# 1.8 kW AC servo motor

**Who needs it and why**
- Builders of machine tools and packaging machines want a motor for one axis that bolts to the usual 110 mm seat and runs on our present drive.
- We are an electric-motor maker. We have no clean room for optical parts. Longer and shorter motors of this frame will follow, so they must share most of the tooling.

**Performance**
- 1,800 W; 6 N m continuous at 3,000 rpm, 15 N m peak, 3,600 rpm top speed
- Drive: three phases at 220 V, 7 A continuous, 17.5 A peak
- Feedback to the drive: absolute, 17 bits a turn, RS-485, 5 V; turns still counted with the power off

**Fit to the machine**
- Pilot 95 h7, 5 mm high; four M8 bolts on a 130 mm circle, put in from the motor's side; flange 110 mm square
- Plain shaft 22 h6, 55 mm out from the mounting face, with an M8 end thread
- No more than 240 mm behind the mounting face and 110 mm above the shaft's axis
- No more than 8.5 kg

**Loads and life**
- 600 N across the middle of the shaft's end, together with 200 N pushing inward
- Bearing life of 20,000 hours at 3,000 rpm under those loads

**Surroundings**
- IP65
- Continuous duty in air of 40 °C, bolted to an aluminium plate of 300 × 300 × 12 mm

**Cables**
- Both leave toward the same side.
- A damaged cable can be changed on site without dismantling the motor.

**Volume and cost**
- 10,000 a year
- Works cost of no more than 140 euros

## Design

**What the axis asks**

1. **Torque.** 1,800 W at 3,000 rpm is 5.7 N m, so the 6 N m rating covers it. The rotor is 63 mm outside and 90 mm long. At the 15 N m peak its surface carries 15 / (2π × 0.0315² × 0.09) = 27 kPa.

2. **Side load.** 600 N acts 27.5 mm ahead of the face. The bearing centres lie 14.5 and 176.5 mm behind it, so the front bearing takes 600 × 204 / 162 = 756 N and the rear one 156 N.

**Torque from a 102 mm core**

3. **Eight poles, twelve teeth.** Four poles would double the flux in each stretch of yoke. The yoke, 4.2 mm at its thinnest, would grow to about 8 mm and take a third of the slot's depth. One coil per tooth keeps the end turns short; a distributed winding crosses over itself at both ends and lengthens the motor.

4. **Winding.** Each tooth has 27 turns of 1.1 mm wire, and four coils in series make a phase. With an estimated 1.28 mWb a pole, the voltage between lines at 3,000 rpm is 1.73 × 4.44 × 200 Hz × 108 × 0.866 × 0.00128 = 184 V, which lies under 220 V before load; the winding's own drop has yet to be added. At 3,600 rpm it is 221 V, so the drive must weaken the field there. At 7 A the wire carries 7.4 A/mm².

5. **Rotor.** Sixteen N38UH magnets, 3.45 mm thick in the middle, are bonded on and banded with aramid. The running gap is 0.5 mm. Twelve teeth and eight poles cog every 15°, so the second row is offset by 7.5°; it uses the same sheet turned over. The rotor's flux is steady, so the cost aim settles its core: 60 plain steel sheets of 1.5 mm. At the stator's 0.5 mm it would take 180.

**One frame, several lengths**

6. **Housing.** A cast pot needs a new die for every length. A 6063-T6 extrusion is sawn to 167 mm here and to other lengths later; the end castings and both lamination dies stay. The motor holds about 1.5 kg of aluminium. In iron that would be 4 kg, and the motor would pass 8.5 kg.

7. **Stator fit.** The core is 0.18 mm larger than its bore. At 200 °C the housing grows 0.43 mm and the core drops in. At 110 °C, 0.07 mm of grip is left, which holds 500 N m, so no set screw is needed. Round the plain wall the hoop stress averages at most 0.18 / 102 × 69,000 = 122 MPa; the screw holes raise it locally up to threefold, past the alloy's yield of about 200 MPa, so the strain there has to be worked out.

8. **Room for the bolts.** The body is nearly round between its flats, and an M8 socket head clears it by about 4 mm. Four M4 screws at 59.5 mm radius hold the housing to the flange. With 3 kN each and friction of 0.15 they hold 107 N m.

**Keeping the shaft true when hot**

9. **Bearings.** The front is a 6205, locked by two retaining rings. Its equivalent load is 0.56 × 770 + 2 × 200 = 831 N, rotor weight included; (14,000 / 831)³ million turns is about 26,000 hours at 3,000 rpm. The rear 6203 floats against a 70 N wave washer. Locked as well, it would have to absorb about 0.17 mm of differential growth.

10. **Steel sleeves.** A 52 mm seat cut straight into cast aluminium would loosen on its bearing by about 0.05 mm at 110 °C. Ground C45 sleeves, pressed in 0.09 and 0.07 mm tight, hold their size.

11. **Shaft.** C45. At the step 3 mm behind the face, where the 22 mm ends, bending of 18.3 N m and torsion of 15 N m give about 21 MPa before the notch effect; at the 23.9 mm ring groove it is about 18 MPa. A fourfold notch effect would make the higher one about 85 MPa, against some 250 MPa that C45 bears in rotating bending. The standard 22 mm end, not strength, sets the size.

**Feedback without a clean room**

12. **Encoder.** An encoder kit with a loose disc needs clean alignment. We buy a closed 48 mm unit on its own bearings. It sits on a 9 mm 1:10 cone; a 0.4 mm spring plate stops its case from turning and gives 0.5 mm along the axis. A cell in the cable keeps the turn count.

**Cables that come off**

13. **Encoder cable.** A straight plug about 40 mm long, plus a 33 mm cable bend, would reach about 144 mm above the axis. An angle plug stops at 98.4 mm.

14. **Power cable.** Its box is also its plug. Sheath, clamp and contacts are made up on the bench, and four M3 screws hold the box on a socket sunk into the housing. A rubber elbow turns the cable rearward at 19.5 mm radius.

**Making, at 10,000 a year**

- Flange, rear shield, encoder cover: A380 die castings with draft and 0.5 mm of stock on turned faces.
- Housing: bored in one chucking, tapped, powder coated.
- Shaft, sleeves: turned and ground. Balance rings: turned from 6061-T6 tube and drilled.
- Stator sheets (M400-50A) and rotor sheets (DC01): progressive dies, phosphated and bonded, so no weld shorts them.
- Boxes and cable clamp in PA6-GF30, end insulators in PBT-GF30: injection moulded with draft.
- Slot liners and wedges: die-cut polyester laminate. Gaskets: die-cut fluororubber. Cable reliefs: moulded fluororubber.
- Coils: wound on the teeth, joined by a four-layer FR4 ring.
- Bought: magnets, bearings, encoder, connectors, seals, rings, pins, screws, hot-surface sign.

**Assembly and service**

1. Bond the stator, insulate and wind it, solder on the phase board, varnish and bake.
2. Heat the housing and drop the stator against its 1 mm shoulder. Fit the pins, socket, earth lug and encoder box while both ends are open.
3. Build and balance the rotor. Press on the rear bearing by its inner ring.
4. Press the shaft into the front bearing with that bearing's inner ring backed by a tube, so no press force crosses the balls. Fit the shaft's ring and seal.
5. Guide the rotor in on a fixture. Fit the rear shield, encoder and cover. Stick the hot-surface sign on the housing's top.
6. Screw on the made-up power box and the angle plug, then test.

In service, four screws release the power cable and one coupling nut the encoder cable. The encoder is changed only in a workshop, where the rotor's angle is stored again.

**Check against the brief**

- 6 N m, 1,800 W on 7 A: not shown yet. Fully warm, 25 turns would take about 7.1 A for 1,800 W and 7.5 A for 6 N m. The coils have 27: 7.5 × 25 / 27 = 6.9 A, which is so near the limit that a warm run must confirm it.
- 15 N m on 17.5 A: still counted as missed when warm. 25 turns would give an estimated 14.3 N m, and about 15.5 N m cold. Our 27 give up to 14.3 × 27 / 25 = 15.4 N m warm; how much of it the teeth lose by saturating, and whether the magnets bear that field, has to be worked out.
- 3,600 rpm: missed for now. The voltage is 221 V of 220 V before any load, so the drive must weaken the field there; whether our present one can has to be checked. 25 turns would stay at 204 V, but miss the current.
- Feedback: met by the bought encoder while its cable is plugged in; the cell is in the cable, so changing the cable loses the turn count. That stays open: the motor needs a cell of its own, or the builders must be asked whether they can home the axis again.
- Pilot, bolts, flange: met, 95 h7 × 5 mm, four 9 mm holes on 130 mm, 110 mm square. Shaft: met; it is 22 mm thick over all its 55 mm, as the seal runs on the 22 mm itself and the step lies 3 mm behind the face. A 25 mm track for the seal would begin 6 mm ahead of the face and leave only 49 mm.
- Length: met, 12 + 167 + 10 + 28 = 217 mm of 240 mm. Height: met, 98.4 mm of 110 mm.
- Mass: about 7.2 kg of 8.5 kg, estimated; to be weighed.
- Bearing life: met by rating life, 26,000 hours at the front bearing against 20,000; grease life at heat to be tested.
- Loads: low stress in the shaft; flange and sleeve fits to be tested.
- IP65: to be tested. The seals may reach 97 to 120 °C at full torque without pause, where nitrile would age faster. They and the other rubber parts are fluororubber, which bears this heat but costs more.
- Continuous duty at 40 °C: to be tested; the winding is estimated at 144 °C, against 155 °C for class F, and the housing at 113 °C, close to the encoder's limit of 120 °C. A touch at 113 °C burns: our manual must demand a guard round the motor that lets the cooling air through, and the housing has a hot-surface sign on its top, between the boxes.
- Cables: met, same side and removable.
- Shared tooling: met for castings, sheets and mouldings; other lengths need their own shaft, key, magnets, slot liners and wedges.
- 140 euros: not costed. The plain rotor sheet, die castings and sawn housing serve it.

Weak spots, all still open:
- The housing keeps only 0.7 mm under the outer earth screw's drill; stopped 1 mm higher, it would leave 1.7 mm.
- The flange's die shuts with only 1.5° of draft beside the four screw notches; the die maker must say whether that lasts, or the draft must grow.
- One side of the encoder box's rim overhangs the housing's rounded edge; box and outer earth screw must move 1 mm away from it.
- The rear shield's ears stand 4 mm outside the flange on each side; they must be cut back unless the builders confirm the room.

We can't release the motor until its cost, its peak torque with 27 turns and the strain at the housing's screw holes are worked out, a warm run has shown 6 N m on 7 A, the loss of the turn count and the weak spots are settled and our present drive is known to weaken the field at 3,600 rpm.

design.py (build123d, millimetres) builds the pieces and their assembly, and ends with product, the parts list, where each made piece names the folder of its shop programs. Its other words: bodies: what moves as one, the first standing still; joins: how the copies of a body hold; joints: a tree, each at 0 in the pose drawn; cables: drawn only; order: each copy with the way it comes from, and how far; show: about six seconds of the product at work; stands: false if it is held, hung or bolted down; mounted: what a wall, door or bench holds; in_place: wound, tied or threaded where it sits; carries: the load of its use; yearly: how many are made in a year; spec: the ratings, loads, sizes and flows of such a product; drives: what moves each axis; tools: tool points with their payload. Part 1 of 2:

FILE: design.py
"""YS2P AC servo motor, 1.8 kW, 110 frame: 6 N m at 3,000 rpm, 12 teeth, 8 poles, serial encoder.

Pieces round the motor's axis are built with z running rearward and y up. A name that ends in _AT is
a station: millimetres behind the mounting face.
"""
import functools
import math

from build123d import *



# ---- Casting and machining
STOCK = 0.5  # left on the castings' machined faces
OUTER_DRAFT, INNER_DRAFT = 1.5, 3
MOULD_DRAFT = 1
LEAD_IN = 0.5
SPIGOT_PLAY = 0.08

# ---- Front flange. It mates with the 110 servo frame: pilot 95 h7 x 5, four M8 on a circle of 130.
FRAME, FLANGE_T, CORNER_CUT, CORNER_R = 110, 12, 5, 3
AXIS_Z = FRAME / 2
PILOT_D, PILOT_H = 95, 5
UNDERCUT_D, UNDERCUT_DEPTH = 104, 0.2
MOUNT_CIRCLE, MOUNT_HOLE = 130, 9
RECESS_D, RECESS_AT = 86, -2.5
SEAL_BOSS_D, SEAL_BOSS_AT = 47, -4.5
POCKET_W, POCKET_R, POCKET_ANGLE, POCKET_DEPTH = 7.5, 38, 53, 0.8
MARK_X, MARK_D, MARK_DEPTH = 37, 1.6, 0.4
PRY_X, PRY_W, PRY_L, PRY_DEPTH = 33, 2.5, 3, 1
TIE_X, TIE_Y = 50.5, 31.5  # the screws that hold flange and rear shield to the housing
NOTCH_W, NOTCH_DEPTH = 8.6, 5
WEB_T, RIB_T, RIB_R, FLANGE_RIBS = 4, 3, 0.8, 8
RIM_WALL, MOUNT_BOSS_D = 2.5, 15
FLANGE_FLOOR = NOTCH_DEPTH + 1.5  # the pockets in the back end short of the notches, so that a cast wall carries each screw's boss
SPIGOT_L, SPIGOT_INSIDE = 7, 94
FRONT_HUB_D, FRONT_HUB_AT = 66, 27

# ---- O-rings: squeezed by 20% and stretched by 2%. Each bore's mouth is 0.7 wider than its ring
CORD, GROOVE_DEPTH, GROOVE_W, GROOVE_FROM = 2, 1.6, 2.7, 2.5
MOUTH_L, MOUTH_FLARE = 2, 0.75

# ---- Bearings (bore, outside, width, inner ring) and what locates them
FRONT_BEARING, REAR_BEARING = (25, 52, 15, 33.6), (17, 40, 12, 24.4)
FRONT_BEARING_AT = 7
FRONT_SLEEVE_D, FRONT_SLEEVE_AT, SLEEVE_LIP_D = 58, 4, 46
REAR_SLEEVE_D, REAR_SLEEVE_L = 45, 18
FRONT_SLEEVE_TIGHT, REAR_SLEEVE_TIGHT = 0.09, 0.07  # both smooth; 0.03 is left at 110 C
FRONT_SEAT_PLAY, REAR_SEAT_PLAY = 0.03, 0.035  # pressing closes the seats by 0.025 and 0.02, so the rear ring floats with 0.015
JOURNAL_TIGHT = 0.01
BORE_RING_T, BORE_RING_W, BORE_GROOVE_D, BORE_GROOVE_W = 2, 4.7, 55, 2.15  # DIN 472
SHAFT_RING_T, SHAFT_RING_W, SHAFT_GROOVE_D, SHAFT_GROOVE_W = 1.2, 3, 23.9, 1.3  # DIN 471
WAVE_FREE, WAVE_H, WAVE_T, WAVE_PRELOAD = 3.3, 2, 0.5, 0.2  # 1.3 of travel outlasts 0.45 of tolerance and warming
SHIM_T, SHIM_D, SHIM_BORE = 0.5, 39.5, 33
SEAL_D, SEAL_W, SEAL_AT, SEAL_STOP_D = 40, 7, -4, 37  # the shaft's retaining ring passes the stop

# ---- Housing
HOUSING_L = 167
HOUSING_END = FLANGE_T + HOUSING_L
TUBE_D, TOP_W, SIDE_H, TIE_BOSS_D, PROFILE_R = 109, 64, 42, 9, 1.5
PIN_X, PIN_Y, PIN_D, PIN_L, PIN_DEPTH, BEAD_D = 27.5, 47.5, 4, 10, 5, 3
EXTRUDED_BORE, REAR_BORE = 99, 100
TIE_THREAD, FLANGE_PIN_DEPTH, PIN_BOSS_W = 11, 7, 7
BONDING_X, BONDING_AT, BONDING_THREAD, WASHER_T = -20.5, 165, 6.5, 0.8  # the outer earth screw beside the encoder box
SIGN_W, SIGN_R, SIGN_T, SIGN_AT = 50, 3, 0.2, 117  # the hot-surface sign, between the boxes

# ---- Stator
STATOR_D, STATOR_BORE, STATOR_TIGHT = 102, 64, 0.18  # a shrink fit: 0.07 is left at 110 C, which holds 500 N m
STACK_AT, LAMINATION_T, LAMINATIONS = 50, 0.5, 180
STACK_L = LAMINATIONS * LAMINATION_T
STACK_END = STACK_AT + STACK_L
TEETH, TOOTH_W, SLOT_FROM, SLOT_TO, SLOT_MOUTH, SLOT_R = 12, 8, 34, 46.8, 3, 0.5
LINER_T, LINER_GAP = 0.25, 3.2  # the liner's lips turn in under the tooth tips, as far as this gap
WEDGE_T, WEDGE_W = 0.35, 9  # the wedge laps each lip by 2.9
INSULATOR_D, INSULATOR_BORE, INSULATOR_T, INSULATOR_H, GUARD_T, GUARD_W, LINER_PLAY = 99, 64.8, 2, 11.5, 1.5, 16, 0.1
PEG_R, PEG_HOLE, PEG_L, PEG_ANGLES = 48, 2.5, 3, (30, 150, 270)  # the stacking holes, which take the insulators' pegs
PEG_FLOAT = 0.3  # each hole is a radial slot: a peg floats so far in or out as its ring shrinks, and the three slots' flanks centre the ring
TAB_R, TAB_W, TAB_T, TAB_H, STATOR_PLAY = 47.7, 3, 1.1, 4, 0.1  # over the pegs, tabs meet the phase board before the wire ends do
WIRE_D, ENAMEL, WIRE_PITCH, FIRST_TURN = 1.1, 0.035, 1.2, 35.1  # grade 2 enamel
LAYERS = [(0, 8), (8, 1), (1, 8), (8, 3)]  # each layer's first and last place along the tooth: 27 turns
LINER_L = STACK_L + 2 * INSULATOR_T
BOARD_T = 1.6
PHASE_BOARD_D, PHASE_BOARD_BORE, WIRE_HOLE, LEAD_PAD_HOLE, PHASE_PAD_R = 99, 66, 1.45, 1.8, 39
PHASE_BOARD_AT = STACK_AT - INSULATOR_H - BOARD_T
LEAD_TIP = INSULATOR_H + BOARD_T + 1
PEAK_AMPS = 17.5

# ---- Rotor
POLES, ROW_OFFSET, ROW_L = 8, 7.5, STACK_L / 2
CORE_D, CORE_BORE, CORE_RIB_W, CORE_RIB_H = 55.4, 30, 1.6, 0.8
ROTOR_SHEET_T = 1.5  # the flux in the rotor is steady, so plain sheet does
CORE_PLAY = 0.03  # the two stacks slide on over the key, and retaining compound takes up the play
MAGNET_D, MAGNET_EDGE, MAGNET_GAP, BOND, BAND_T = 62.4, 1.2, 0.1, 0.05, 0.3
KEY_W, KEY_H, KEY_L, KEY_DEPTH, KEYWAY_TOP = 8, 7, 80, 4, 18.3  # DIN 6885 A
COUNTER_HOLE_D, COUNTER_HOLE_R = 2.5, 20  # opposite the keyway, it balances what the key leaves empty
BALANCE_D, BALANCE_BORE, BALANCE_T, BALANCE_HOLES, BALANCE_HOLE_D, BALANCE_CIRCLE = 60, 29.9, 5, 8, 5, 46  # shrunk on, and still tight when hot

# ---- Shaft. Its end is the frame's 22 h6 x 55, with an M8 end thread as deep as in DIN 332.
SHAFT_D, SHAFT_OUT, SHOULDER_AT, LAND_D, TIP_CHAMFER = 22, 55, 3, 24.95, 0.8  # the seal runs on the 22 itself, ahead of the shoulder
END_THREAD, END_THREAD_L, END_DRILL, END_DRILL_L, END_SINK = 8, 19, 6.8, 25, 9
COLLAR_D, REAR_SHOULDER_D, NECK_D = 33, 22, 14
TAPER_D, TAPER, TAPER_L, TAPER_FREE = 9, 10, 10, 1  # the encoder's standard cone, 9 at 1:10; it stays free at both ends
CENTRE_D, CENTRE_THREAD = 5, 9.5  # the M4 centre hole in the rear end

# ---- Rear shield
SHIELD_T, SHIELD_PLATE_T, EAR_SPAN, EAR_RIB_W, EAR_RIB_H, GUSSET_SPAN = 10, 6, 118, 5, 3, 105
EAR_MARKS = [(55, 16), (55, -16)]
SHIELD_END = HOUSING_END + SHIELD_T
REAR_HUB_D, SHIELD_BORE, COVER_BOSS_D, PLATE_BOSS_D = 51, 22, 9, 6
COVER_BORE, COVER_SPIGOT_INSIDE = 80, 72
GROMMET_R, GROMMET_ANGLE, GROMMET_L, GROMMET_W, GROMMET_LIP = 31, 75, 14, 7, 1  # the slot passes the encoder's plug
COVER_THREAD, PLATE_THREAD = 9.5, 7
WAVE_AT = SHIELD_END - WEB_T - WAVE_H
REAR_BEARING_AT = WAVE_AT - SHIM_T - REAR_BEARING[2]

# ---- Encoder cover
COVER_L, COVER_WALL = 28, 2.5
RIM_D, RIM_T, LIP_W, LIP_H, CAP_D, CAP_R = 103, 4, 2, 7, 83, 3
COVER_CIRCLE, COVER_SEAT_D = 93, 7.6
PAD_ANGLE, PAD_W, STAY_ANGLE, STAY_W, CAP_MARK_Y = 40, 9, 58, 1.6, 34.5
LEVER_ANGLE, LEVER_W, LEVER_L, LEVER_H = 20, 8, 5, 1.5  # two notches in the joint face take a screwdriver

# ---- Encoder: a unit that comes aligned on its own bearings
ENCODER_D, ENCODER_Z, ENCODER_H, HUB_D, HUB_FLOOR = 48, 3, 22, 14, 3
HUB_AT, HUB_L = SHIELD_END + ENCODER_Z, TAPER_L + TAPER_FREE + HUB_FLOOR
SHAFT_END = HUB_AT + TAPER_L
PLATE_SCREW_R, PLATE_W, PLATE_T = 31, 8, 0.4  # its spring plate gives by 0.5 along the axis, and passes little heat
PLATE_WASHER_BORE, PLATE_WASHER_D, PLATE_WASHER_T, PLATE_WASHER_FREE = 3.2, 5.5, 0.45, 0.6  # DIN 9250: conical, drawn pressed flat; it keeps the short screws tight
PLUG_Y, PLUG_Z, PLUG_L, PLUG_W, PLUG_T, SOCKET_WALL = -26.5, 13, 5, 10, 3, 1

# ---- Boxes on the housing's top. Their z is up, from the underside of the foot.
BOX_W, BOX_FOOT_W, BOX_FOOT_H, BOX_H, BOX_SCREWS = 45, 47, 4.8, 14.7, 36
BOX_CHAMFER, FOOT_MARK_W, FOOT_MARK_Z = 0.6, 1.2, 1
BOX_WALL, COLUMN_D = 2.2, 7.4
GASKET_T, GASKET_GAP, GASKET_SIZE, GASKET_W, STOP_W = 1.5, 1.2, 44.6, 2.2, 1  # the box's rim stops the squeeze at 20%
SEAL_WASHER_T = 0.5
CROWN_W, CROWN_H, GLAND_Z = 29, 3, 13.2
HUMP_W, HUMP_H, HUMP_R, HUMP_END = 19, 20, 5.5, -12.5
POWER_BOX_AT, ENCODER_BOX_AT, ENCODER_BOX_X = 39, 153, 8
CABLE_D, RELIEF_L, RELIEF_ROOT_D, RELIEF_TIP_D = 5.5, 11, 8.6, 7.2
RELIEF_HOLE, RELIEF_NECK_D, RELIEF_BORE, BARB_L = 7.2, 7.4, 5.2, 2  # the neck is squeezed by 23% between hole and cable
NUT_D, NUT_H, RING_D, RING_H, HEAD_D, HEAD_H, LID_D, LID_H = 30, 12, 32.5, 2.5, 26, 10.5, 28.5, 2.5
NOZZLE_Z, NOZZLE_X, FLUTES = 19.5, 13.5, 6
PANEL_THREAD, COUPLING_THREAD, RECEPTACLE_FLANGE, RECEPTACLE_H, RECEPTACLE_TAIL, LOCK_NUT_H = 16, 22, 2.5, 10, 6.5, 3
PANEL_FLAT, PANEL_PLAY, PANEL_RING_BORE, PANEL_CORD, PANEL_GROOVE_W, PANEL_GROOVE_DEPTH = 7.25, 0.15, 18, 1.5, 2, 1.15
CONTACT_D, CONTACT_L, CONTACT_R = 1.5, 6, 4.5

# ---- The power box is its cable's plug: the sheath is clamped in it, and its four screws hold it down on the socket
POWER_CABLE_D, CORE_WIRE_D, ELBOW_ROOT_D, ELBOW_TIP_D, ELBOW_STEP = 6.5, 2.1, 9, 8, 50
CABLE_Y, BEND_R, ELBOW_BORE = 4.5, 3 * POWER_CABLE_D, 6.2
ENTRY_Y, ENTRY_W, ENTRY_H, ENTRY_TIGHT, ENTRY_LIP, ELBOW_COLLAR_T = CABLE_Y - 1.4, 11.4, 8.6, 0.2, 0.9, 1.5  # an oval hole, in which the elbow can't turn
CLAMP_X, CLAMP_W, CLAMP_T, CLAMP_SCREW_Y = -11, 7, 3, 7.5
TROUGH_D, TROUGH_END, CLAMP_BITE = 6, -5, 1  # trough and clamp squeeze the sheath by 19%
BEND_X, SHEATH_X = CLAMP_X - CLAMP_W / 2, CLAMP_X + CLAMP_W / 2 + 1
BOSS_D, BOSS_Z, BOSS_HOLE, BOSS_HOLE_L = 6.4, 7, 2.4, 7
POWER_X, POWER_D, POWER_EAR_R, POWER_EAR_T, POWER_EAR_ANGLE = 9.5, 16, 11.5, 2, 30  # the connector
POWER_PLAY, POWER_NOSE_D, POWER_FLOOR, POWER_SUNK, POWER_TOP = 0.2, 13, -3, 5, 12.4
POWER_PIN_D, POWER_PIN_L, POWER_PIN_R, POWER_WIRE_Z, POWER_WIRE_PITCH = 2, 6, 4, 10.8, 2.4

# ---- Under the boxes
EARTH_X, LUG_T, LUG_L, LUG_WIRE_Z, LOCK_WASHER_T = -15.5, 0.8, 11, 1.9, 0.5
SIGNAL_HOLE_AT, SIGNAL_HOLE_D, SIGNAL_LEAD_D = 157, 14, 4
BUSH_BORE, BUSH_L, BUSH_FLANGE_D, BUSH_FLANGE_T, BUSH_TIGHT = 12, 6.5, 16, 1, 0.4  # its bore passes the encoder's plug

# ---- Screws: thread -> pitch, clearance hole
PITCH = {3: 0.5, 4: 0.7, 8: 1.25}
CLEAR = {3: 3.4, 4: 4.5}

ON_BASE = (Align.CENTER, Align.CENTER, Align.MIN)


def lean(depth, angle):
    return depth * math.tan(math.radians(angle))


def polar(radius, angle):
    return radius * math.cos(math.radians(angle)), radius * math.sin(math.radians(angle))


def turned_by(point, angle):
    p = Vector(*point).rotate(Axis.Z, angle)
    return p.X, p.Y


def mirrored(x, y):
    return [(x, y), (-x, y), (-x, -y), (x, -y)]


def mirrored_angles(angle):
    return [angle, 180 - angle, 180 + angle, -angle]


TIES = mirrored(TIE_X, TIE_Y)
PINS = [(PIN_X, PIN_Y), (-PIN_X, PIN_Y)]
MOUNTS = mirrored(*polar(MOUNT_CIRCLE / 2, 45))
COVER_SCREWS = [polar(COVER_CIRCLE / 2, a) for a in range(0, 360, 90)]
PLATE_SCREWS = [(PLATE_SCREW_R, 0), (-PLATE_SCREW_R, 0)]
GROMMET_X, GROMMET_Y = polar(GROMMET_R, GROMMET_ANGLE)
BOX_CORNERS = mirrored(BOX_SCREWS / 2, BOX_SCREWS / 2)
CLAMP_SCREWS = [(CLAMP_X, CABLE_Y + way * CLAMP_SCREW_Y) for way in (-1, 1)]
PLUG_SCREWS = [(POWER_X, CABLE_Y + way * POWER_EAR_R) for way in (-1, 1)]
SOCKET_EARS = [polar(way * POWER_EAR_R, 90 + POWER_EAR_ANGLE) for way in (-1, 1)]
POWER_PINS = {name: polar(POWER_PIN_R, a) for name, a in zip(("W", "V", "U", "earth"), range(0, 360, 90))}
# on the housing's top, as (x, station)
POWER_AT = POWER_BOX_AT - CABLE_Y
TOP_SCREWS = [(x0 + x, s0 + s) for x0, s0 in ((0, POWER_BOX_AT), (ENCODER_BOX_X, ENCODER_BOX_AT)) for x, s in BOX_CORNERS]
SOCKET_SCREWS = [(POWER_X + x, POWER_AT - y) for x, y in SOCKET_EARS]
EARTH_SCREW, POWER_HOLE, SIGNAL_HOLE = (EARTH_X, POWER_AT), (POWER_X, POWER_AT), (ENCODER_BOX_X, SIGNAL_HOLE_AT)
CONTACTS = [(x, y, RECEPTACLE_FLANGE) for x, y in [(0, 0), *(polar(CONTACT_R, a) for a in range(0, 360, 60))]]
TOOTH_ANGLES = [k * 360 / TEETH for k in range(TEETH)]
FED_TEETH = (7, 8, 9)  # the coils that the leads U, V and W feed


def outline(*corners, plane=Plane.XY):
    """A face from corners (x, y) or (x, y, rounding)."""
    with BuildSketch(plane) as face:
        Polygon(*[c[:2] for c in corners], align=None)
        for x, y, *rounding in corners:
            if rounding:
                fillet(face.vertices().sort_by_distance((x, y, 0))[0], rounding[0])
    return face.sketch


def half_section(*corners):
    """A face to revolve about z, from corners (radius, z) or (radius, z, rounding)."""
    return outline(*corners, plane=Plane.XZ)


def tube_section(bore, outside, length, edge=0.3, z=0):
    """The half section of a ring with four chamfers."""
    a, b, top = bore / 2, outside / 2, z + length
    return half_section((a + edge, z), (b - edge, z), (b, z + edge), (b, top - edge), (b - edge, top), (a + edge, top), (a, top - edge), (a, z + edge))


def spigot_corners(bore, z, way):
    """The outside of a spigot with its O-ring groove, from its root at z to its chamfered end."""
    r, floor = (bore - SPIGOT_PLAY) / 2, bore / 2 - GROOVE_DEPTH
    near, far, end = z + way * GROOVE_FROM, z + way * (GROOVE_FROM + GROOVE_W), z + way * SPIGOT_L
    return [(r, z), (r, near), (floor, near), (floor, far), (r, far), (r, end - way * LEAD_IN), (r - LEAD_IN, end)]


def tapped_depth(d, thread):
    """How deep the tap drill's full diameter goes under a blind thread."""
    return thread + 2 * PITCH[d]


def tapped_section(d, thread):
    """A blind tapped hole that runs down from z = 0, with its drill's point."""
    r, depth = (d - PITCH[d]) / 2, tapped_depth(d, thread)
    return half_section((0, 0), (d / 2, 0), (d / 2, -thread), (r, -thread), (r, -depth), (0, -depth - lean(r, 20)))


@functools.cache
def tapped_hole(d, thread):
    with BuildPart() as hole:
        revolve(tapped_section(d, thread), Axis.Z)
    return hole.part


# ---------------------------------------------------------------- flange, housing, shield and cover

def flange_pockets():
    """What is cored out of the flange's back, between its rim, its spigot and the bosses."""
    with BuildSketch(Plane.XY.offset(FLANGE_T + STOCK)) as pockets:
        Rectangle(FRAME - 2 * RIM_WALL, FRAME - 2 * RIM_WALL)
        Circle(STATOR_D / 2 + 1.5, mode=Mode.SUBTRACT)
        with Locations(*MOUNTS):
            Circle(MOUNT_BOSS_D / 2, mode=Mode.SUBTRACT)
        with Locations(*mirrored(FRAME / 2, FRAME / 2)):
            Rectangle(FRAME - 2 * MOUNTS[0][0], FRAME - 2 * MOUNTS[0][0], mode=Mode.SUBTRACT)
        with Locations(*TIES):
            Circle(TIE_BOSS_D / 2, mode=Mode.SUBTRACT)
        with Locations(PINS[0]):
            Rectangle(PIN_BOSS_W, 2 * TIE_BOSS_D, mode=Mode.SUBTRACT)
    with BuildSketch() as rounded:
        for face in pockets.faces():
            add(offset(offset(face, -1.2, mode=Mode.PRIVATE), 1.2, mode=Mode.PRIVATE))
    return Pos(0, 0, FLANGE_T + STOCK) * rounded.sketch


@functools.cache
def flange_casting():
    web_back, back, spigot_end = RECESS_AT + WEB_T, FLANGE_T + STOCK, FLANGE_T + SPIGOT_L + STOCK
    pilot_top, hub_floor = -PILOT_H - STOCK, FRONT_SLEEVE_AT + STOCK
    pilot_r, spigot_r, sleeve_r = PILOT_D / 2 + STOCK, STATOR_D / 2 + STOCK, FRONT_SLEEVE_D / 2 - STOCK
    with BuildPart() as casting:
        with BuildSketch(Plane.XY.offset(-STOCK)) as plate:
            Rectangle(FRAME, FRAME)
            chamfer(plate.vertices(), CORNER_CUT)
            fillet(plate.vertices(), CORNER_R)
        extrude(amount=back + STOCK, taper=OUTER_DRAFT)
        Cylinder(pilot_r + 1, 3 * back, mode=Mode.SUBTRACT)
        # pilot, recess, seal boss, web, bearing hub and spigot
        revolve(half_section(
            (SEAL_D / 2 - STOCK, SEAL_BOSS_AT), (SEAL_BOSS_D / 2 - STOCK, SEAL_BOSS_AT), (SEAL_BOSS_D / 2, RECESS_AT),
            (RECESS_D / 2 - STOCK, RECESS_AT), (RECESS_D / 2, pilot_top), (pilot_r, pilot_top),
            (pilot_r + lean(PILOT_H, OUTER_DRAFT), -STOCK), (spigot_r + lean(SPIGOT_L, OUTER_DRAFT), -STOCK),
            (spigot_r + lean(SPIGOT_L, OUTER_DRAFT), back), (spigot_r, spigot_end), (SPIGOT_INSIDE / 2, spigot_end),
            (SPIGOT_INSIDE / 2 - lean(spigot_end - web_back, INNER_DRAFT), web_back, 1.5),
            (FRONT_HUB_D / 2 + lean(FRONT_HUB_AT - web_back, INNER_DRAFT), web_back, 1.5), (FRONT_HUB_D / 2, FRONT_HUB_AT),
            (sleeve_r, FRONT_HUB_AT), (sleeve_r - lean(FRONT_HUB_AT - hub_floor, 2), hub_floor, 1),
            (SEAL_STOP_D / 2 - STOCK, hub_floor)), Axis.Z)
        with BuildSketch(Plane.XY.offset(FLANGE_T)):  # ribs
            with PolarLocations((FRONT_HUB_D + SPIGOT_INSIDE) / 4, FLANGE_RIBS, 180 / FLANGE_RIBS):
                Rectangle((SPIGOT_INSIDE - FRONT_HUB_D) / 2 + 2, RIB_T)
        extrude(amount=-FLANGE_T, taper=-INNER_DRAFT)
        fillet(casting.edges(Select.NEW), RIB_R)
        with BuildSketch(Plane.XY.offset(RECESS_AT)):  # four shallow pockets in the recess
            for angle in mirrored_angles(POCKET_ANGLE):
                with Locations(Rot(0, 0, angle) * Pos(POCKET_R + POCKET_W / 2, 0)):
                    SlotCenterToCenter(POCKET_W, POCKET_W)
            Circle(RECESS_D / 2 - 2 * STOCK, mode=Mode.INTERSECT)
        extrude(amount=POCKET_DEPTH, taper=20, mode=Mode.SUBTRACT)
        with BuildSketch(Plane.XY.offset(RECESS_AT)):
            with Locations((MARK_X, 0), (-MARK_X, 0)):
                Circle(MARK_D / 2)
        extrude(amount=MARK_DEPTH, taper=30, mode=Mode.SUBTRACT)
        extrude(flange_pockets(), back - FLANGE_FLOOR, dir=(0, 0, -1), taper=INNER_DRAFT, mode=Mode.SUBTRACT)
        with BuildSketch(Plane.XY.offset(-STOCK)):  # the screws' notches are cast undersize
            with Locations(*mirrored(TIE_X + NOTCH_W / 2, TIE_Y)):
                SlotCenterToCenter(NOTCH_W, NOTCH_W - 2 * STOCK)
        extrude(amount=NOTCH_DEPTH, taper=INNER_DRAFT, mode=Mode.SUBTRACT)
        with Locations(*[(x, y, -STOCK) for x, y in MOUNTS]):  # cored mounting holes
            Cone(MOUNT_HOLE / 2 - 2 * STOCK - 0.2, MOUNT_HOLE / 2 - STOCK, back + STOCK, align=ON_BASE, mode=Mode.SUBTRACT)
        with Locations((*PINS[0], FLANGE_T - FLANGE_PIN_DEPTH)):  # cored for the pin's drill
            Cone(PIN_D / 2 - STOCK - 0.2, PIN_D / 2 - STOCK, FLANGE_PIN_DEPTH + STOCK, align=ON_BASE, mode=Mode.SUBTRACT)
    return casting.part


def make_front_flange():
    seal_r, sleeve_r, seal_floor = SEAL_D / 2, FRONT_SLEEVE_D / 2, SEAL_AT + SEAL_W
    spigot_end = FLANGE_T + SPIGOT_L
    with BuildPart() as flange:
        add(flange_casting())
        # pilot, undercut and mounting face
        revolve(half_section(
            (RECESS_D / 2 - 1, -PILOT_H), (PILOT_D / 2 - LEAD_IN, -PILOT_H), (PILOT_D / 2, LEAD_IN - PILOT_H), (PILOT_D / 2, UNDERCUT_DEPTH),
            (UNDERCUT_D / 2, 0), (FRAME, 0), (FRAME, -2 * PILOT_H), (RECESS_D / 2 - 1, -2 * PILOT_H)), Axis.Z, mode=Mode.SUBTRACT)
        # back face and spigot
        revolve(half_section(
            (FRAME, FLANGE_T), *spigot_corners(STATOR_D, FLANGE_T, 1), (SPIGOT_INSIDE / 2 - 1, spigot_end),
            (SPIGOT_INSIDE / 2 - 1, FRONT_HUB_AT), (FRAME, FRONT_HUB_AT)), Axis.Z, mode=Mode.SUBTRACT)
        # seats of the seal and the bearing sleeve
        revolve(half_section(
            (0, SEAL_BOSS_AT), (seal_r + LEAD_IN, SEAL_BOSS_AT), (seal_r, SEAL_BOSS_AT + LEAD_IN), (seal_r, seal_floor), (SEAL_STOP_D / 2, seal_floor),
            (SEAL_STOP_D / 2, FRONT_SLEEVE_AT), (sleeve_r, FRONT_SLEEVE_AT), (sleeve_r, FRONT_HUB_AT - LEAD_IN), (sleeve_r + LEAD_IN, FRONT_HUB_AT),
            (0, FRONT_HUB_AT)), Axis.Z, mode=Mode.SUBTRACT)
        with BuildSketch():
            with Locations(*MOUNTS):
                Circle(MOUNT_HOLE / 2)
            with Locations(*TIES):
                Circle(CLEAR[4] / 2)
        extrude(amount=FLANGE_T, mode=Mode.SUBTRACT)
        with BuildSketch():  # open notches for the screw heads
            with Locations(*mirrored(TIE_X + NOTCH_W / 2, TIE_Y)):
                SlotCenterToCenter(NOTCH_W, NOTCH_W)
        extrude(amount=NOTCH_DEPTH, mode=Mode.SUBTRACT)
        with BuildSketch():  # pry slots at the top and bottom edges
            with Locations(*mirrored(PRY_X, FRAME / 2)):
                SlotOverall(2 * PRY_L, PRY_W, rotation=90)
        extrude(amount=PRY_DEPTH, mode=Mode.SUBTRACT)
        with Locations((*PINS[0], FLANGE_T)):  # for the pin that clocks it
            Hole(PIN_D / 2, FLANGE_PIN_DEPTH)
    return flange.part


def body_outline(span, gussets=False):
    """The tube with its flat top, flat sides, screw bosses and beads; the corners stay free for the mounting bolts."""
    with BuildSketch() as body:
        Circle(TUBE_D / 2)
        Rectangle(TOP_W, FRAME / 2, align=(Align.CENTER, Align.MIN))
        Rectangle(span, SIDE_H)
        if gussets:  # from the ears to the screw bosses
            Rectangle(GUSSET_SPAN, 2 * TIE_Y)
        with Locations(*TIES):
            Circle(TIE_BOSS_D / 2)
        for x, y in TIES:
            with Locations(Pos(x, y) * Rot(0, 0, math.degrees(math.atan2(y, x)))):
                Rectangle(TIE_BOSS_D, TIE_BOSS_D, align=(Align.MAX, Align.CENTER))
        with Locations(*[(x, -y) for x, y in PINS]):
            Circle(BEAD_D / 2)
        fillet(body.vertices().filter_by(lambda v: math.hypot(v.X, v.Y) < TUBE_D / 2 + 0.01 or abs(v.X) == span / 2 or v.Y == FRAME / 2), PROFILE_R)
    return body.sketch


def make_housing():
    shoulder, bore_r, rear_r = STACK_END - FLANGE_T, STATOR_D / 2, REAR_BORE / 2
    tie_hole, bonding_hole = tapped_hole(4, TIE_THREAD), tapped_hole(4, BONDING_THREAD)
    top = Plane(origin=(0, FRAME / 2, -FLANGE_T), x_dir=(1, 0, 0), z_dir=(0, -1, 0))  # its y is the station
    with BuildPart() as housing:
        extrude(body_outline(FRAME), HOUSING_L)
        revolve(half_section(
            (0, 0), (bore_r + MOUTH_FLARE, 0), (bore_r, MOUTH_L), (bore_r, shoulder), (rear_r, shoulder),
            (rear_r, HOUSING_L - MOUTH_L), (rear_r + MOUTH_FLARE, HOUSING_L), (0, HOUSING_L)), Axis.Z, mode=Mode.SUBTRACT)
        with Locations(*[Pos(x, y, 0) * Rot(180, 0, 0) for x, y in TIES], *[Pos(x, y, HOUSING_L) for x, y in TIES]):
            add(tie_hole, mode=Mode.SUBTRACT)
        with Locations(PINS[0], *[(x, y, HOUSING_L - PIN_DEPTH) for x, y in PINS]):
            Cylinder(PIN_D / 2, PIN_DEPTH, align=ON_BASE, mode=Mode.SUBTRACT)
        with Locations(top.location * Pos(BONDING_X, BONDING_AT) * Rot(180, 0, 0)):
            add(bonding_hole, mode=Mode.SUBTRACT)
        with BuildSketch(top):  # tapped holes and lead ways under the boxes
            with Locations(*TOP_SCREWS, *SOCKET_SCREWS):
                Circle(3 / 2)
            for place, d in ((EARTH_SCREW, 4), (POWER_HOLE, POWER_D), (SIGNAL_HOLE, SIGNAL_HOLE_D)):
                with Locations(place):
                    Circle(d / 2)
        extrude(amount=FRAME / 4, mode=Mode.SUBTRACT)
    return housing.part


@functools.cache
def shield_casting():
    web, spigot_end, hub_end = SHIELD_T - WEB_T, -SPIGOT_L - STOCK, SHIELD_T - WEB_T - REAR_SLEEVE_L
    face, cover_end = SHIELD_T + STOCK, SHIELD_T + SPIGOT_L + STOCK
    spigot_r, sleeve_r, cover_r, inside_r = REAR_BORE / 2 + STOCK, REAR_SLEEVE_D / 2 - STOCK, COVER_BORE / 2 + STOCK, SPIGOT_INSIDE / 2 - STOCK
    with BuildPart() as casting:
        extrude(Pos(0, 0, -STOCK) * body_outline(EAR_SPAN, gussets=True), SHIELD_PLATE_T + STOCK, taper=OUTER_DRAFT)
        Cylinder(spigot_r - 1, 3 * SHIELD_T, mode=Mode.SUBTRACT)
        # bearing hub, web, both spigots and the cover's seat
        revolve(half_section(
            (SHIELD_BORE / 2 - 2 * STOCK, web - STOCK), (sleeve_r - lean(REAR_SLEEVE_L, 2.5), web - STOCK, 1), (sleeve_r, hub_end), (REAR_HUB_D / 2, hub_end),
            (REAR_HUB_D / 2 + lean(REAR_SLEEVE_L, 2.5), web, 0.8), (inside_r - lean(web - spigot_end, INNER_DRAFT), web, 1.5), (inside_r, spigot_end),
            (spigot_r, spigot_end), (spigot_r + lean(SPIGOT_L, OUTER_DRAFT), -STOCK), (RIM_D / 2 + STOCK, -STOCK), (RIM_D / 2 + STOCK, SHIELD_PLATE_T),
            (RIM_D / 2, face), (cover_r + lean(SPIGOT_L, INNER_DRAFT), face), (cover_r, cover_end), (COVER_SPIGOT_INSIDE / 2 - STOCK, cover_end),
            (COVER_SPIGOT_INSIDE / 2 - 2 * STOCK, face), (SHIELD_BORE / 2 - STOCK, face)), Axis.Z)
        with BuildSketch(Plane.XY.offset(-WEB_T)):  # bosses for the cover screws
            with Locations(*COVER_SCREWS):
                Circle(COVER_BOSS_D / 2 - 1)
        extrude(amount=SHIELD_T + 1, taper=-INNER_DRAFT)
        with BuildSketch():  # ribs
            with PolarLocations((REAR_HUB_D + SPIGOT_INSIDE) / 4, 4, 45):
                Rectangle((SPIGOT_INSIDE - REAR_HUB_D) / 2 + 2, RIB_T)
        extrude(amount=web + 1, taper=-INNER_DRAFT)
        fillet(casting.edges(Select.NEW), RIB_R)
        with BuildSketch():  # bosses for the encoder's screws, tied to the hub
            with PolarLocations(PLATE_SCREW_R - PLATE_BOSS_D / 2 - 1, 2):
                Rectangle(PLATE_BOSS_D, RIB_T - 1)
        extrude(amount=web + 1, taper=-INNER_DRAFT)
        with Locations(*[(x, y, -0.5) for x, y in PLATE_SCREWS]):
            Cone(PLATE_BOSS_D / 2, PLATE_BOSS_D / 2 + lean(web + 1, INNER_DRAFT), web + 1, align=ON_BASE)
        with Locations(*[(x, y, face - COVER_THREAD) for x, y in COVER_SCREWS]):  # cored for the tap drill
            Cone(1.1, 1.5, COVER_THREAD, align=ON_BASE, mode=Mode.SUBTRACT)
        with BuildSketch(Plane.XY.offset(SHIELD_PLATE_T)):  # a rib across each ear
            with PolarLocations((RIM_D + EAR_SPAN) / 4 - 1.5, 2):
                RectangleRounded((EAR_SPAN - RIM_D) / 2 + 1, EAR_RIB_W, 1)
        extrude(amount=EAR_RIB_H, taper=10)
        with BuildSketch(Plane.XY.offset(SHIELD_PLATE_T)):
            with Locations(*EAR_MARKS):
                Circle(MARK_D * 0.75)
        extrude(amount=-2 * MARK_DEPTH, taper=20, mode=Mode.SUBTRACT)
    return casting.part


def make_rear_shield():
    web, hub_end, cover_end = SHIELD_T - WEB_T, SHIELD_T - WEB_T - REAR_SLEEVE_L, SHIELD_T + SPIGOT_L
    sleeve_r, bore_r, inside_r = REAR_SLEEVE_D / 2, SHIELD_BORE / 2, COVER_SPIGOT_INSIDE / 2
    cover_hole, plate_hole = tapped_hole(4, COVER_THREAD), tapped_hole(3, PLATE_THREAD)
    with BuildPart() as shield:
        add(shield_casting())
        # joint face and spigot toward the housing
        revolve(half_section(
            (FRAME, 0), *spigot_corners(REAR_BORE, 0, -1), (SPIGOT_INSIDE / 2 - 1, -SPIGOT_L), (SPIGOT_INSIDE / 2 - 1, hub_end), (FRAME, hub_end)), Axis.Z, mode=Mode.SUBTRACT)
        # sleeve seat, the shaft's way, the encoder's face, the cover's spigot and seat
        revolve(half_section(
            (0, hub_end), (sleeve_r + LEAD_IN, hub_end), (sleeve_r, hub_end + LEAD_IN), (sleeve_r, web), (bore_r, web), (bore_r, SHIELD_T - LEAD_IN),
            (bore_r + LEAD_IN, SHIELD_T), (inside_r, SHIELD_T), (inside_r, cover_end), *spigot_corners(COVER_BORE, SHIELD_T, 1)[::-1],
            (FRAME, SHIELD_T), (FRAME, 2 * cover_end), (0, 2 * cover_end)), Axis.Z, mode=Mode.SUBTRACT)
        with BuildSketch():
            with Locations(*TIES):
                Circle(CLEAR[4] / 2)
            with Locations(*PINS):
                Circle(PIN_D / 2)
            with Locations((GROMMET_X, GROMMET_Y)):
                SlotOverall(GROMMET_L, GROMMET_W, rotation=GROMMET_ANGLE - 90)
        extrude(amount=SHIELD_T, mode=Mode.SUBTRACT)
        with Locations(*[(x, y, SHIELD_T) for x, y in COVER_SCREWS]):
            add(cover_hole, mode=Mode.SUBTRACT)
        with Locations(*[(x, y, SHIELD_T) for x, y in PLATE_SCREWS]):
            add(plate_hole, mode=Mode.SUBTRACT)
    return shield.part


def lever_notches():
    with BuildPart() as notches:
        with BuildSketch(Plane.XY.offset(-2 * STOCK)):
            with PolarLocations(RIM_D / 2, 2, LEVER_ANGLE):
                RectangleRounded(2 * LEVER_L, LEVER_W, 1.5)
        extrude(amount=LEVER_H + 2 * STOCK, taper=10)
    return notches.part


@functools.cache
def cover_casting():
    cap_r, rim_r, mouth_r = CAP_D / 2, RIM_D / 2, COVER_BORE / 2 - STOCK
    root_r, ceiling = cap_r + lean(COVER_L - RIM_T, OUTER_DRAFT), COVER_L - COVER_WALL
    middle, reach = (root_r + rim_r - LIP_W) / 2, rim_r - LIP_W - root_r + 2
    notches = lever_notches()
    with BuildPart() as casting:
        revolve(half_section(
            (mouth_r, -STOCK), (rim_r, -STOCK), (rim_r - lean(LIP_H, 2), LIP_H, 0.6), (rim_r - LIP_W, LIP_H, 0.6), (rim_r - LIP_W - 0.3, RIM_T, 0.8),
            (root_r, RIM_T, 0.8), (cap_r, COVER_L, CAP_R), (0, COVER_L), (0, ceiling), (mouth_r - lean(ceiling, 2), ceiling, 1.5)), Axis.Z)
        with BuildSketch(Plane.XY.offset(RIM_T - 1)):  # screw bosses, pads and thin stays on the rim
            with Locations(*COVER_SCREWS):
                Circle(COVER_BOSS_D / 2 + 0.3)
            for angles, width in ((PAD_ANGLE, PAD_W), (STAY_ANGLE, STAY_W + 0.6)):
                with Locations(*[Rot(0, 0, a) * Pos(middle, 0) for a in mirrored_angles(angles)]):
                    Rectangle(reach, width)
        extrude(amount=LIP_H - RIM_T + 0.5, taper=INNER_DRAFT)
        with BuildSketch(Plane.XY.offset(LIP_H - 0.5)):
            with Locations(*[Rot(0, 0, a) * Pos(middle, 0) for a in mirrored_angles(PAD_ANGLE)]):
                RectangleRounded(PAD_W / 2, PAD_W - 2 * STAY_W, 1)
        extrude(amount=-2, taper=10, mode=Mode.SUBTRACT)
        with BuildSketch(Plane.XY.offset(COVER_L)):
            with Locations((0, CAP_MARK_Y)):
                Circle(MARK_D / 2)
        extrude(amount=-MARK_DEPTH, taper=30, mode=Mode.SUBTRACT)
        with Locations(*[(x, y, -STOCK) for x, y in COVER_SCREWS]):  # cored for the drill
            Cone(CLEAR[4] / 2 - STOCK - 0.3, CLEAR[4] / 2 - STOCK, LIP_H + STOCK, align=ON_BASE, mode=Mode.SUBTRACT)
        add(notches, mode=Mode.SUBTRACT)
    return casting.part


def make_encoder_cover():
    bore_r, depth = COVER_BORE / 2, SPIGOT_L + 1
    with BuildPart() as cover:
        add(cover_casting())
        revolve(half_section(
            (0, -1), (RIM_D, -1), (RIM_D, 0), (bore_r + MOUTH_FLARE, 0), (bore_r, MOUTH_L), (bore_r, depth), (bore_r - 2, depth + 2), (0, depth + 2)), Axis.Z, mode=Mode.SUBTRACT)
        with Locations(*[(x, y, LIP_H) for x, y in COVER_SCREWS]):
            CounterBoreHole(CLEAR[4] / 2, COVER_SEAT_D / 2, LIP_H - RIM_T, LIP_H)
    return cover.part


def make_front_sleeve():
    r, seat_r, length = (FRONT_SLEEVE_D + FRONT_SLEEVE_TIGHT) / 2, (FRONT_BEARING[1] + FRONT_SEAT_PLAY) / 2, FRONT_HUB_AT - FRONT_SLEEVE_AT
    lip = FRONT_BEARING_AT - FRONT_SLEEVE_AT
    groove_end = lip + FRONT_BEARING[2] + BORE_RING_T
    with BuildPart() as sleeve:
        revolve(half_section(
            (SLEEVE_LIP_D / 2, 0), (r - LEAD_IN, 0), (r, 2 * LEAD_IN), (r, length), (seat_r + LEAD_IN, length), (seat_r, length - LEAD_IN),
            (seat_r, groove_end), (BORE_GROOVE_D / 2, groove_end), (BORE_GROOVE_D / 2, groove_end - BORE_GROOVE_W), (seat_r, groove_end - BORE_GROOVE_W),
            (seat_r, lip), (SLEEVE_LIP_D / 2, lip)), Axis.Z)
    return sleeve.part


def make_rear_sleeve():
    with BuildPart() as sleeve:
        revolve(tube_section(REAR_BEARING[1] + REAR_SEAT_PLAY, REAR_SLEEVE_D + REAR_SLEEVE_TIGHT, REAR_SLEEVE_L, LEAD_IN), Axis.Z)
    return sleeve.part


# ---------------------------------------------------------------- stator

TIP_X = turned_by((SLOT_FROM, TOOTH_W / 2), -180 / TEETH)[0]  # the shelves under the tooth tips, in a slot that is centred on +x


def slot_corners(gap, inset=0):
    """One slot's wall from a gap at its mouth: along one tooth's tip, up its flank, across the bottom and back; the slot is centred on +x."""
    half, side = 180 / TEETH, TOOTH_W / 2 + inset
    shift = inset / math.cos(math.radians(half)) - lean(inset, half)
    bottom_shift = inset / math.cos(math.radians(half)) + lean(inset, half)
    lower = [(TIP_X + inset, -gap / 2), *(turned_by((x, side), -half) for x in (SLOT_FROM + shift, SLOT_TO - bottom_shift))]
    corners = [*lower, *[(x, -y) for x, y in lower[::-1]]]
    return [corners[0], *[(x, y, SLOT_R - inset) for x, y in corners[1:-1]], corners[-1]]


def slot_face(play=0):
    """A slot with its mouth, which is open to the bore."""
    inside, mouth = STATOR_BORE / 2 - 2, SLOT_MOUTH / 2
    return outline((inside, -mouth), *slot_corners(SLOT_MOUTH, -play), (inside, mouth))


def make_stator_lamination():
    slot = slot_face()
    with BuildPart() as lamination:
        with BuildSketch():
            Circle((STATOR_D + STATOR_TIGHT) / 2)
            Circle(STATOR_BORE / 2, mode=Mode.SUBTRACT)
            with PolarLocations(0, TEETH, 180 / TEETH):
                add(slot, mode=Mode.SUBTRACT)
            with Locations(*[Rot(0, 0, a) * Pos(PEG_R, 0) for a in PEG_ANGLES]):
                SlotCenterToCenter(2 * PEG_FLOAT, PEG_HOLE, mode=Mode.SUBTRACT)
        extrude(amount=LAMINATION_T)
    return lamination.part


def make_slot_liner():
    with BuildPart() as liner:
        extrude(outline(*slot_corners(LINER_GAP), *slot_corners(LINER_GAP, LINER_T)[::-1]), LINER_L, dir=(0, 0, 1))
    return liner.part


def make_slot_wedge():
    with BuildPart() as wedge:
        with BuildSketch():
            RectangleRounded(WEDGE_W, LINER_L, 1)
        extrude(amount=WEDGE_T)
    return wedge.part


def make_end_insulator():
    slot, nose_from, nose_to, nose_w = slot_face(LINER_PLAY), SLOT_FROM - 0.5, SLOT_TO + 0.5, TOOTH_W - 2 * LINER_PLAY
    with BuildPart() as tooth_end:  # a round nose for the wire, between two guards
        with BuildSketch(Plane.YZ.offset(nose_from)):
            with Locations((0, INSULATOR_T)):
                Circle(nose_w / 2)
                Rectangle(TOOTH_W, TOOTH_W, align=(Align.CENTER, Align.MIN), mode=Mode.INTERSECT)
        extrude(amount=nose_to - nose_from)
        with BuildSketch(Plane.XY.offset(INSULATOR_T)):
            with Locations((SLOT_FROM - GUARD_T / 2, 0)):
                Rectangle(GUARD_T, nose_w)
            with Locations((TAB_R, 0)):
                Rectangle(GUARD_T, GUARD_W)
        extrude(amount=INSULATOR_H - INSULATOR_T, taper=MOULD_DRAFT)
    with BuildPart() as pilot:  # a peg down into the stack, and a tab up into the phase board
        revolve(half_section((0, 0), (0, -PEG_L), (PEG_HOLE / 2 - LEAD_IN, -PEG_L), ((PEG_HOLE - STATOR_PLAY) / 2, 2 * LEAD_IN - PEG_L), ((PEG_HOLE - STATOR_PLAY) / 2, 0)), Axis.Z)
        with BuildSketch(Plane.XY.offset(INSULATOR_H)):
            with Locations((TAB_R - PEG_R, 0)):
                Rectangle(TAB_T, TAB_W)
        extrude(amount=TAB_H, taper=MOULD_DRAFT)
        chamfer(pilot.edges().group_by(Axis.Z)[-1].filter_by(Axis.X), 2 * LEAD_IN)
    with BuildPart() as insulator:
        with BuildSketch():
            Circle(INSULATOR_D / 2)
            Circle(INSULATOR_BORE / 2, mode=Mode.SUBTRACT)
            with PolarLocations(0, TEETH, 180 / TEETH):
                add(slot, mode=Mode.SUBTRACT)
        extrude(amount=INSULATOR_T)
        with PolarLocations(0, TEETH):
            add(tooth_end.part)
        with Locations(*[Rot(0, 0, a) * Pos(PEG_R, 0) for a in PEG_ANGLES]):
            add(pilot.part)
        with BuildSketch():  # the noses are cored from below
            with PolarLocations((SLOT_FROM + SLOT_TO) / 2, TEETH):
                RectangleRounded(SLOT_TO - SLOT_FROM - 1, TOOTH_W / 2 + 0.5, 1)
        extrude(amount=INSULATOR_T + TOOTH_W / 4, taper=5, mode=Mode.SUBTRACT)
    return insulator.part


def coil_passes():
    """Where the wire runs along the tooth, pass by pass, as (radial, across); even passes run rearward."""
    passes = []
    for layer, (first, last) in enumerate(LAYERS):
        across, step = (TOOTH_W + WIRE_PITCH) / 2 + LINER_T + layer * WIRE_PITCH, 1 if last > first else -1
        for place in range(first, last, step):
            passes += [(FIRST_TURN + place * WIRE_PITCH, -across), (FIRST_TURN + (place + step) * WIRE_PITCH, across)]
    return passes


COIL_OVERHANG = INSULATOR_T - LINER_T - LINER_PLAY  # where the end turns begin, past the stack

def make_coil():
    passes, ends = coil_passes(), (-COIL_OVERHANG, STACK_L + COIL_OVERHANG)
    with BuildPart() as coil:
        with BuildLine() as wire:
            z = -LEAD_TIP
            for k, (here, there) in enumerate(zip(passes, passes[1:])):
                way, turn = (1, ends[1]) if k % 2 == 0 else (-1, ends[0])
                Line((*here, z), (*here, turn))
                TangentArc((*here, turn), (*there, turn), tangent=(0, 0, way))
                z = turn
            Line((*passes[-1], z), (*passes[-1], -LEAD_TIP))
        with BuildSketch(Plane(origin=(*passes[0], -LEAD_TIP))):
            Circle(WIRE_D / 2 + ENAMEL)
        sweep(path=wire.wire())
    return coil.part


COIL_STARTS = [turned_by(coil_passes()[0], a) for a in TOOTH_ANGLES]
COIL_ENDS = [turned_by(coil_passes()[-1], a) for a in TOOTH_ANGLES]
PHASE_PADS = [tuple(Vector(*COIL_STARTS[k]).normalized() * PHASE_PAD_R)[:2] for k in FED_TEETH]


def phase_board_outline():
    with BuildSketch() as ring:
        Circle(PHASE_BOARD_D / 2)
        Circle(PHASE_BOARD_BORE / 2, mode=Mode.SUBTRACT)
        with Locations(*[Rot(0, 0, a) * Pos(TAB_R - TAB_T, 0) for a in PEG_ANGLES]):  # notches for the insulator's tabs
            RectangleRounded(2 * TAB_W, TAB_W + STATOR_PLAY, 0.5, align=(Align.MIN, Align.CENTER), mode=Mode.SUBTRACT)
    return ring.sketch


def make_phase_board():
    ring = phase_board_outline()
    with BuildPart() as board:
        with BuildSketch():
            add(ring)
            with Locations(*COIL_STARTS, *COIL_ENDS):
                Circle(WIRE_HOLE / 2, mode=Mode.SUBTRACT)
            with Locations(*PHASE_PADS):
                Circle(LEAD_PAD_HOLE / 2, mode=Mode.SUBTRACT)
        extrude(amount=BOARD_T)
    return board.part


# ---------------------------------------------------------------- rotor

def shaft_steps():
    """The shaft's diameters from the tip rearward, each as (diameter, station where it ends)."""
    return [(SHAFT_D, SHOULDER_AT), (LAND_D, FRONT_BEARING_AT - SHAFT_RING_T - 0.1), (FRONT_BEARING[0] + JOURNAL_TIGHT, FRONT_BEARING_AT + FRONT_BEARING[2]),
            (COLLAR_D, STACK_AT - BALANCE_T), (CORE_BORE - CORE_PLAY, STACK_END + BALANCE_T + 1), (REAR_SHOULDER_D, REAR_BEARING_AT),
            (REAR_BEARING[0] + JOURNAL_TIGHT, REAR_BEARING_AT + REAR_BEARING[2] + 1), (NECK_D, HUB_AT - TAPER_FREE)]


def cone_r(station):
    """The radius of the encoder's cone."""
    return (TAPER_D - (station - HUB_AT) / TAPER) / 2


def shaft_corners():
    """The shaft's outline as (radius, station), with a chamfer on each outer edge."""
    steps = shaft_steps()
    corners = [(SHAFT_D / 2 - TIP_CHAMFER, -SHAFT_OUT), (SHAFT_D / 2, TIP_CHAMFER - SHAFT_OUT)]
    for (d, z), (following, _) in zip(steps, steps[1:] + [(2 * cone_r(steps[-1][1]), 0)]):
        r, next_r = d / 2, following / 2
        if abs(next_r - r) < LEAD_IN:
            corners += [(r, z), (next_r, z)]
        elif next_r > r:
            corners += [(r, z), (next_r - LEAD_IN, z), (next_r, z + LEAD_IN)]
        else:
            corners += [(r, z - LEAD_IN), (r - LEAD_IN, z), (next_r, z)]
    return corners + [(cone_r(SHAFT_END - LEAD_IN), SHAFT_END - LEAD_IN), (cone_r(SHAFT_END) - LEAD_IN, SHAFT_END), (0, SHAFT_END)]


def make_shaft():
    tip, drill_r, centre_hole = -SHAFT_OUT, END_DRILL / 2, tapped_hole(4, CENTRE_THREAD)
    with BuildPart() as shaft:
        revolve(half_section((0, tip), *shaft_corners()), Axis.Z)
        revolve(half_section(
            (0, tip), (END_SINK / 2, tip), (END_THREAD / 2, tip + (END_SINK - END_THREAD) / 2), (END_THREAD / 2, tip + END_THREAD_L), (drill_r, tip + END_THREAD_L),
            (drill_r, tip + END_DRILL_L), (0, tip + END_DRILL_L + lean(drill_r, 20))), Axis.Z, mode=Mode.SUBTRACT)
        revolve(half_section((0, SHAFT_END), (CENTRE_D / 2, SHAFT_END), (0, SHAFT_END - lean(CENTRE_D / 2, 60))), Axis.Z, mode=Mode.SUBTRACT)
        with Locations((0, 0, SHAFT_END)):
            add(centre_hole, mode=Mode.SUBTRACT)
        revolve(tube_section(SHAFT_GROOVE_D, COLLAR_D, SHAFT_GROOVE_W, 0.01, FRONT_BEARING_AT - SHAFT_GROOVE_W), Axis.Z, mode=Mode.SUBTRACT)
        with BuildSketch(Plane(origin=(0, CORE_BORE / 2 - KEY_DEPTH, STACK_AT + ROW_L), x_dir=(0, 0, 1), z_dir=(0, 1, 0))):
            SlotOverall(KEY_L, KEY_W)
        extrude(amount=KEY_H, mode=Mode.SUBTRACT)
    return shaft.part


def core_outline():
    with BuildSketch() as core:
        Circle(CORE_D / 2)
        with PolarLocations(CORE_D / 2, POLES, ROW_OFFSET / 2):  # the second stack is turned over, which offsets its row
            RectangleRounded(2 * CORE_RIB_H, CORE_RIB_W, 0.3)
    return core.sketch


def core_bore(d):
    with BuildSketch() as bore:
        Circle(d / 2)
        RectangleRounded(KEY_W + 0.04, KEYWAY_TOP, 0.4, align=(Align.CENTER, Align.MIN))
    return bore.sketch


def make_rotor_lamination():
    with BuildPart() as lamination:
        extrude(core_outline(), ROTOR_SHEET_T)
        extrude(core_bore(CORE_BORE), ROTOR_SHEET_T, mode=Mode.SUBTRACT)
        with Locations((0, -COUNTER_HOLE_R)):
            Hole(COUNTER_HOLE_D / 2)
    return lamination.part


def make_magnet():
    inner_r = CORE_D / 2 + BOND
    half = 180 / POLES - math.degrees((CORE_RIB_W / 2 + MAGNET_GAP) / inner_r)
    with BuildPart() as magnet:
        with BuildSketch():
            with BuildLine():
                seat = ThreePointArc(polar(inner_r, -half), (inner_r, 0), polar(inner_r, half))
                crown = ThreePointArc(polar(inner_r + MAGNET_EDGE, -half), (MAGNET_D / 2, 0), polar(inner_r + MAGNET_EDGE, half))
                Line(seat @ 0, crown @ 0)
                Line(seat @ 1, crown @ 1)
            make_face()
        extrude(amount=ROW_L - 2 * MAGNET_GAP, dir=(0, 0, 1))
    return magnet.part


def make_ring(bore, outside, length):
    with BuildPart() as ring:
        with BuildSketch():
            Circle(outside / 2)
            Circle(bore / 2, mode=Mode.SUBTRACT)
        extrude(amount=length)
    return ring.part


def make_balance_ring():
    with BuildPart() as ring:
        revolve(tube_section(BALANCE_BORE, BALANCE_D, BALANCE_T, LEAD_IN), Axis.Z)
        with PolarLocations(BALANCE_CIRCLE / 2, BALANCE_HOLES):  # they take the balancing putty
            Cylinder(BALANCE_HOLE_D / 2, BALANCE_T, align=ON_BASE, mode=Mode.SUBTRACT)
    return ring.part


def make_key():
    with BuildPart() as key:
        with BuildSketch(Plane.ZX):
            SlotOverall(KEY_L, KEY_W)
        extrude(amount=KEY_H)
        chamfer(key.edges().group_by(Axis.Y)[-1], 0.3)
    return key.part


# ---------------------------------------------------------------- encoder

def make_encoder():
    """The case with its socket, on the spring plate that keeps it from turning. z = 0 is the rear shield's face."""
    r, hub_r, hub_top = ENCODER_D / 2, HUB_D / 2 + 0.05, ENCODER_Z + HUB_L + 0.05
    knee, toe = r + 2, PLATE_SCREW_R + PLATE_W / 2
    plug = PLUG_PLACE * make_encoder_plug()
    with BuildPart() as leg:
        extrude(outline((toe, 0), (toe, PLATE_T), (knee + PLATE_T, PLATE_T), (knee + PLATE_T, ENCODER_Z), (r - PLATE_W, ENCODER_Z), (r - PLATE_W, ENCODER_Z - PLATE_T),
                        (knee, ENCODER_Z - PLATE_T), (knee, 0), plane=Plane.XZ), PLATE_W / 2, both=True)
        with Locations(PLATE_SCREWS[0]):
            Cylinder(CLEAR[3] / 2, ENCODER_Z, mode=Mode.SUBTRACT)
    with BuildPart() as encoder:
        revolve(half_section((hub_r, ENCODER_Z), (r, ENCODER_Z), (r, ENCODER_H, 1), (4, ENCODER_H), (4, hub_top), (hub_r, hub_top)), Axis.Z)
        with PolarLocations(0, 2):
            add(leg.part)
        with Locations((0, PLUG_Y + SOCKET_WALL / 2, PLUG_Z)):
            Box(PLUG_L, PLUG_T + 3 * SOCKET_WALL, PLUG_W + 2 * SOCKET_WALL, align=(Align.MIN, Align.CENTER, Align.CENTER))
        add(plug, mode=Mode.SUBTRACT)
    return encoder.part


def make_encoder_hub():
    r, floor, mouth = HUB_D / 2, HUB_L - HUB_FLOOR, cone_r(HUB_AT + LEAD_IN)
    with BuildPart() as hub:
        revolve(half_section(
            (mouth + LEAD_IN, 0), (r, 0), (r, HUB_L), (CLEAR[4] / 2, HUB_L), (CLEAR[4] / 2, floor), (cone_r(HUB_AT + floor), floor), (mouth, LEAD_IN)), Axis.Z)
    return hub.part


PLUG_PLACE = Pos(-SOCKET_WALL, PLUG_Y, PLUG_Z)


def make_encoder_plug():
    """Goes in along +x."""
    with BuildPart() as plug:
        Box(PLUG_L, PLUG_T, PLUG_W, align=(Align.MIN, Align.CENTER, Align.CENTER))
        Box(PLUG_L, PLUG_T / 2 + SOCKET_WALL, 2, align=(Align.MIN, Align.MAX, Align.CENTER))  # key
    return plug.part


# ---------------------------------------------------------------- boxes and connectors

def box_columns():
    """The four corners that a box's screws pass through."""
    with BuildSketch() as columns:
        with Locations(*mirrored((BOX_SCREWS + COLUMN_D) / 2, (BOX_SCREWS + COLUMN_D) / 2)):
            RectangleRounded(2 * COLUMN_D, 2 * COLUMN_D, COLUMN_D / 2)
    return columns.sketch


@functools.cache
def box_shell():
    with BuildPart() as room:
        with BuildSketch():
            Rectangle(BOX_W - 2 * BOX_WALL, BOX_W - 2 * BOX_WALL)
        extrude(amount=BOX_H - BOX_WALL, taper=MOULD_DRAFT)
        extrude(box_columns(), BOX_H, taper=-MOULD_DRAFT, mode=Mode.SUBTRACT)
        fillet(room.edges().group_by(Axis.Z)[-1], 0.8)
    with BuildPart() as shell:
        for width, height in ((BOX_FOOT_W, BOX_FOOT_H), (BOX_W, BOX_H)):
            with BuildSketch():
                RectangleRounded(width, width, (width - BOX_SCREWS) / 2)
            extrude(amount=height, taper=MOULD_DRAFT)
            chamfer(shell.edges().group_by(Axis.Z)[-1], BOX_CHAMFER)
        with BuildSketch(Plane.XY.offset(FOOT_MARK_Z)):  # a nick in the middle of the foot, front and back
            with Locations((0, BOX_FOOT_W / 2), (0, -BOX_FOOT_W / 2)):
                Rectangle(FOOT_MARK_W, FOOT_MARK_W)
        extrude(amount=BOX_FOOT_H, taper=-MOULD_DRAFT, mode=Mode.SUBTRACT)
        with BuildSketch():  # the rim seats on the housing, round the gasket
            for width, mode in ((BOX_FOOT_W, Mode.ADD), (BOX_FOOT_W - 2 * STOP_W, Mode.SUBTRACT)):
                RectangleRounded(width, width, (width - BOX_SCREWS) / 2, mode=mode)
        extrude(amount=-GASKET_GAP, taper=MOULD_DRAFT)
        add(room.part, mode=Mode.SUBTRACT)
        with Locations(*BOX_CORNERS):
            Cone(CLEAR[3] / 2 - 0.1, CLEAR[3] / 2 - 0.1 + lean(BOX_H, 0.7), BOX_H, align=ON_BASE, mode=Mode.SUBTRACT)
    return shell.part
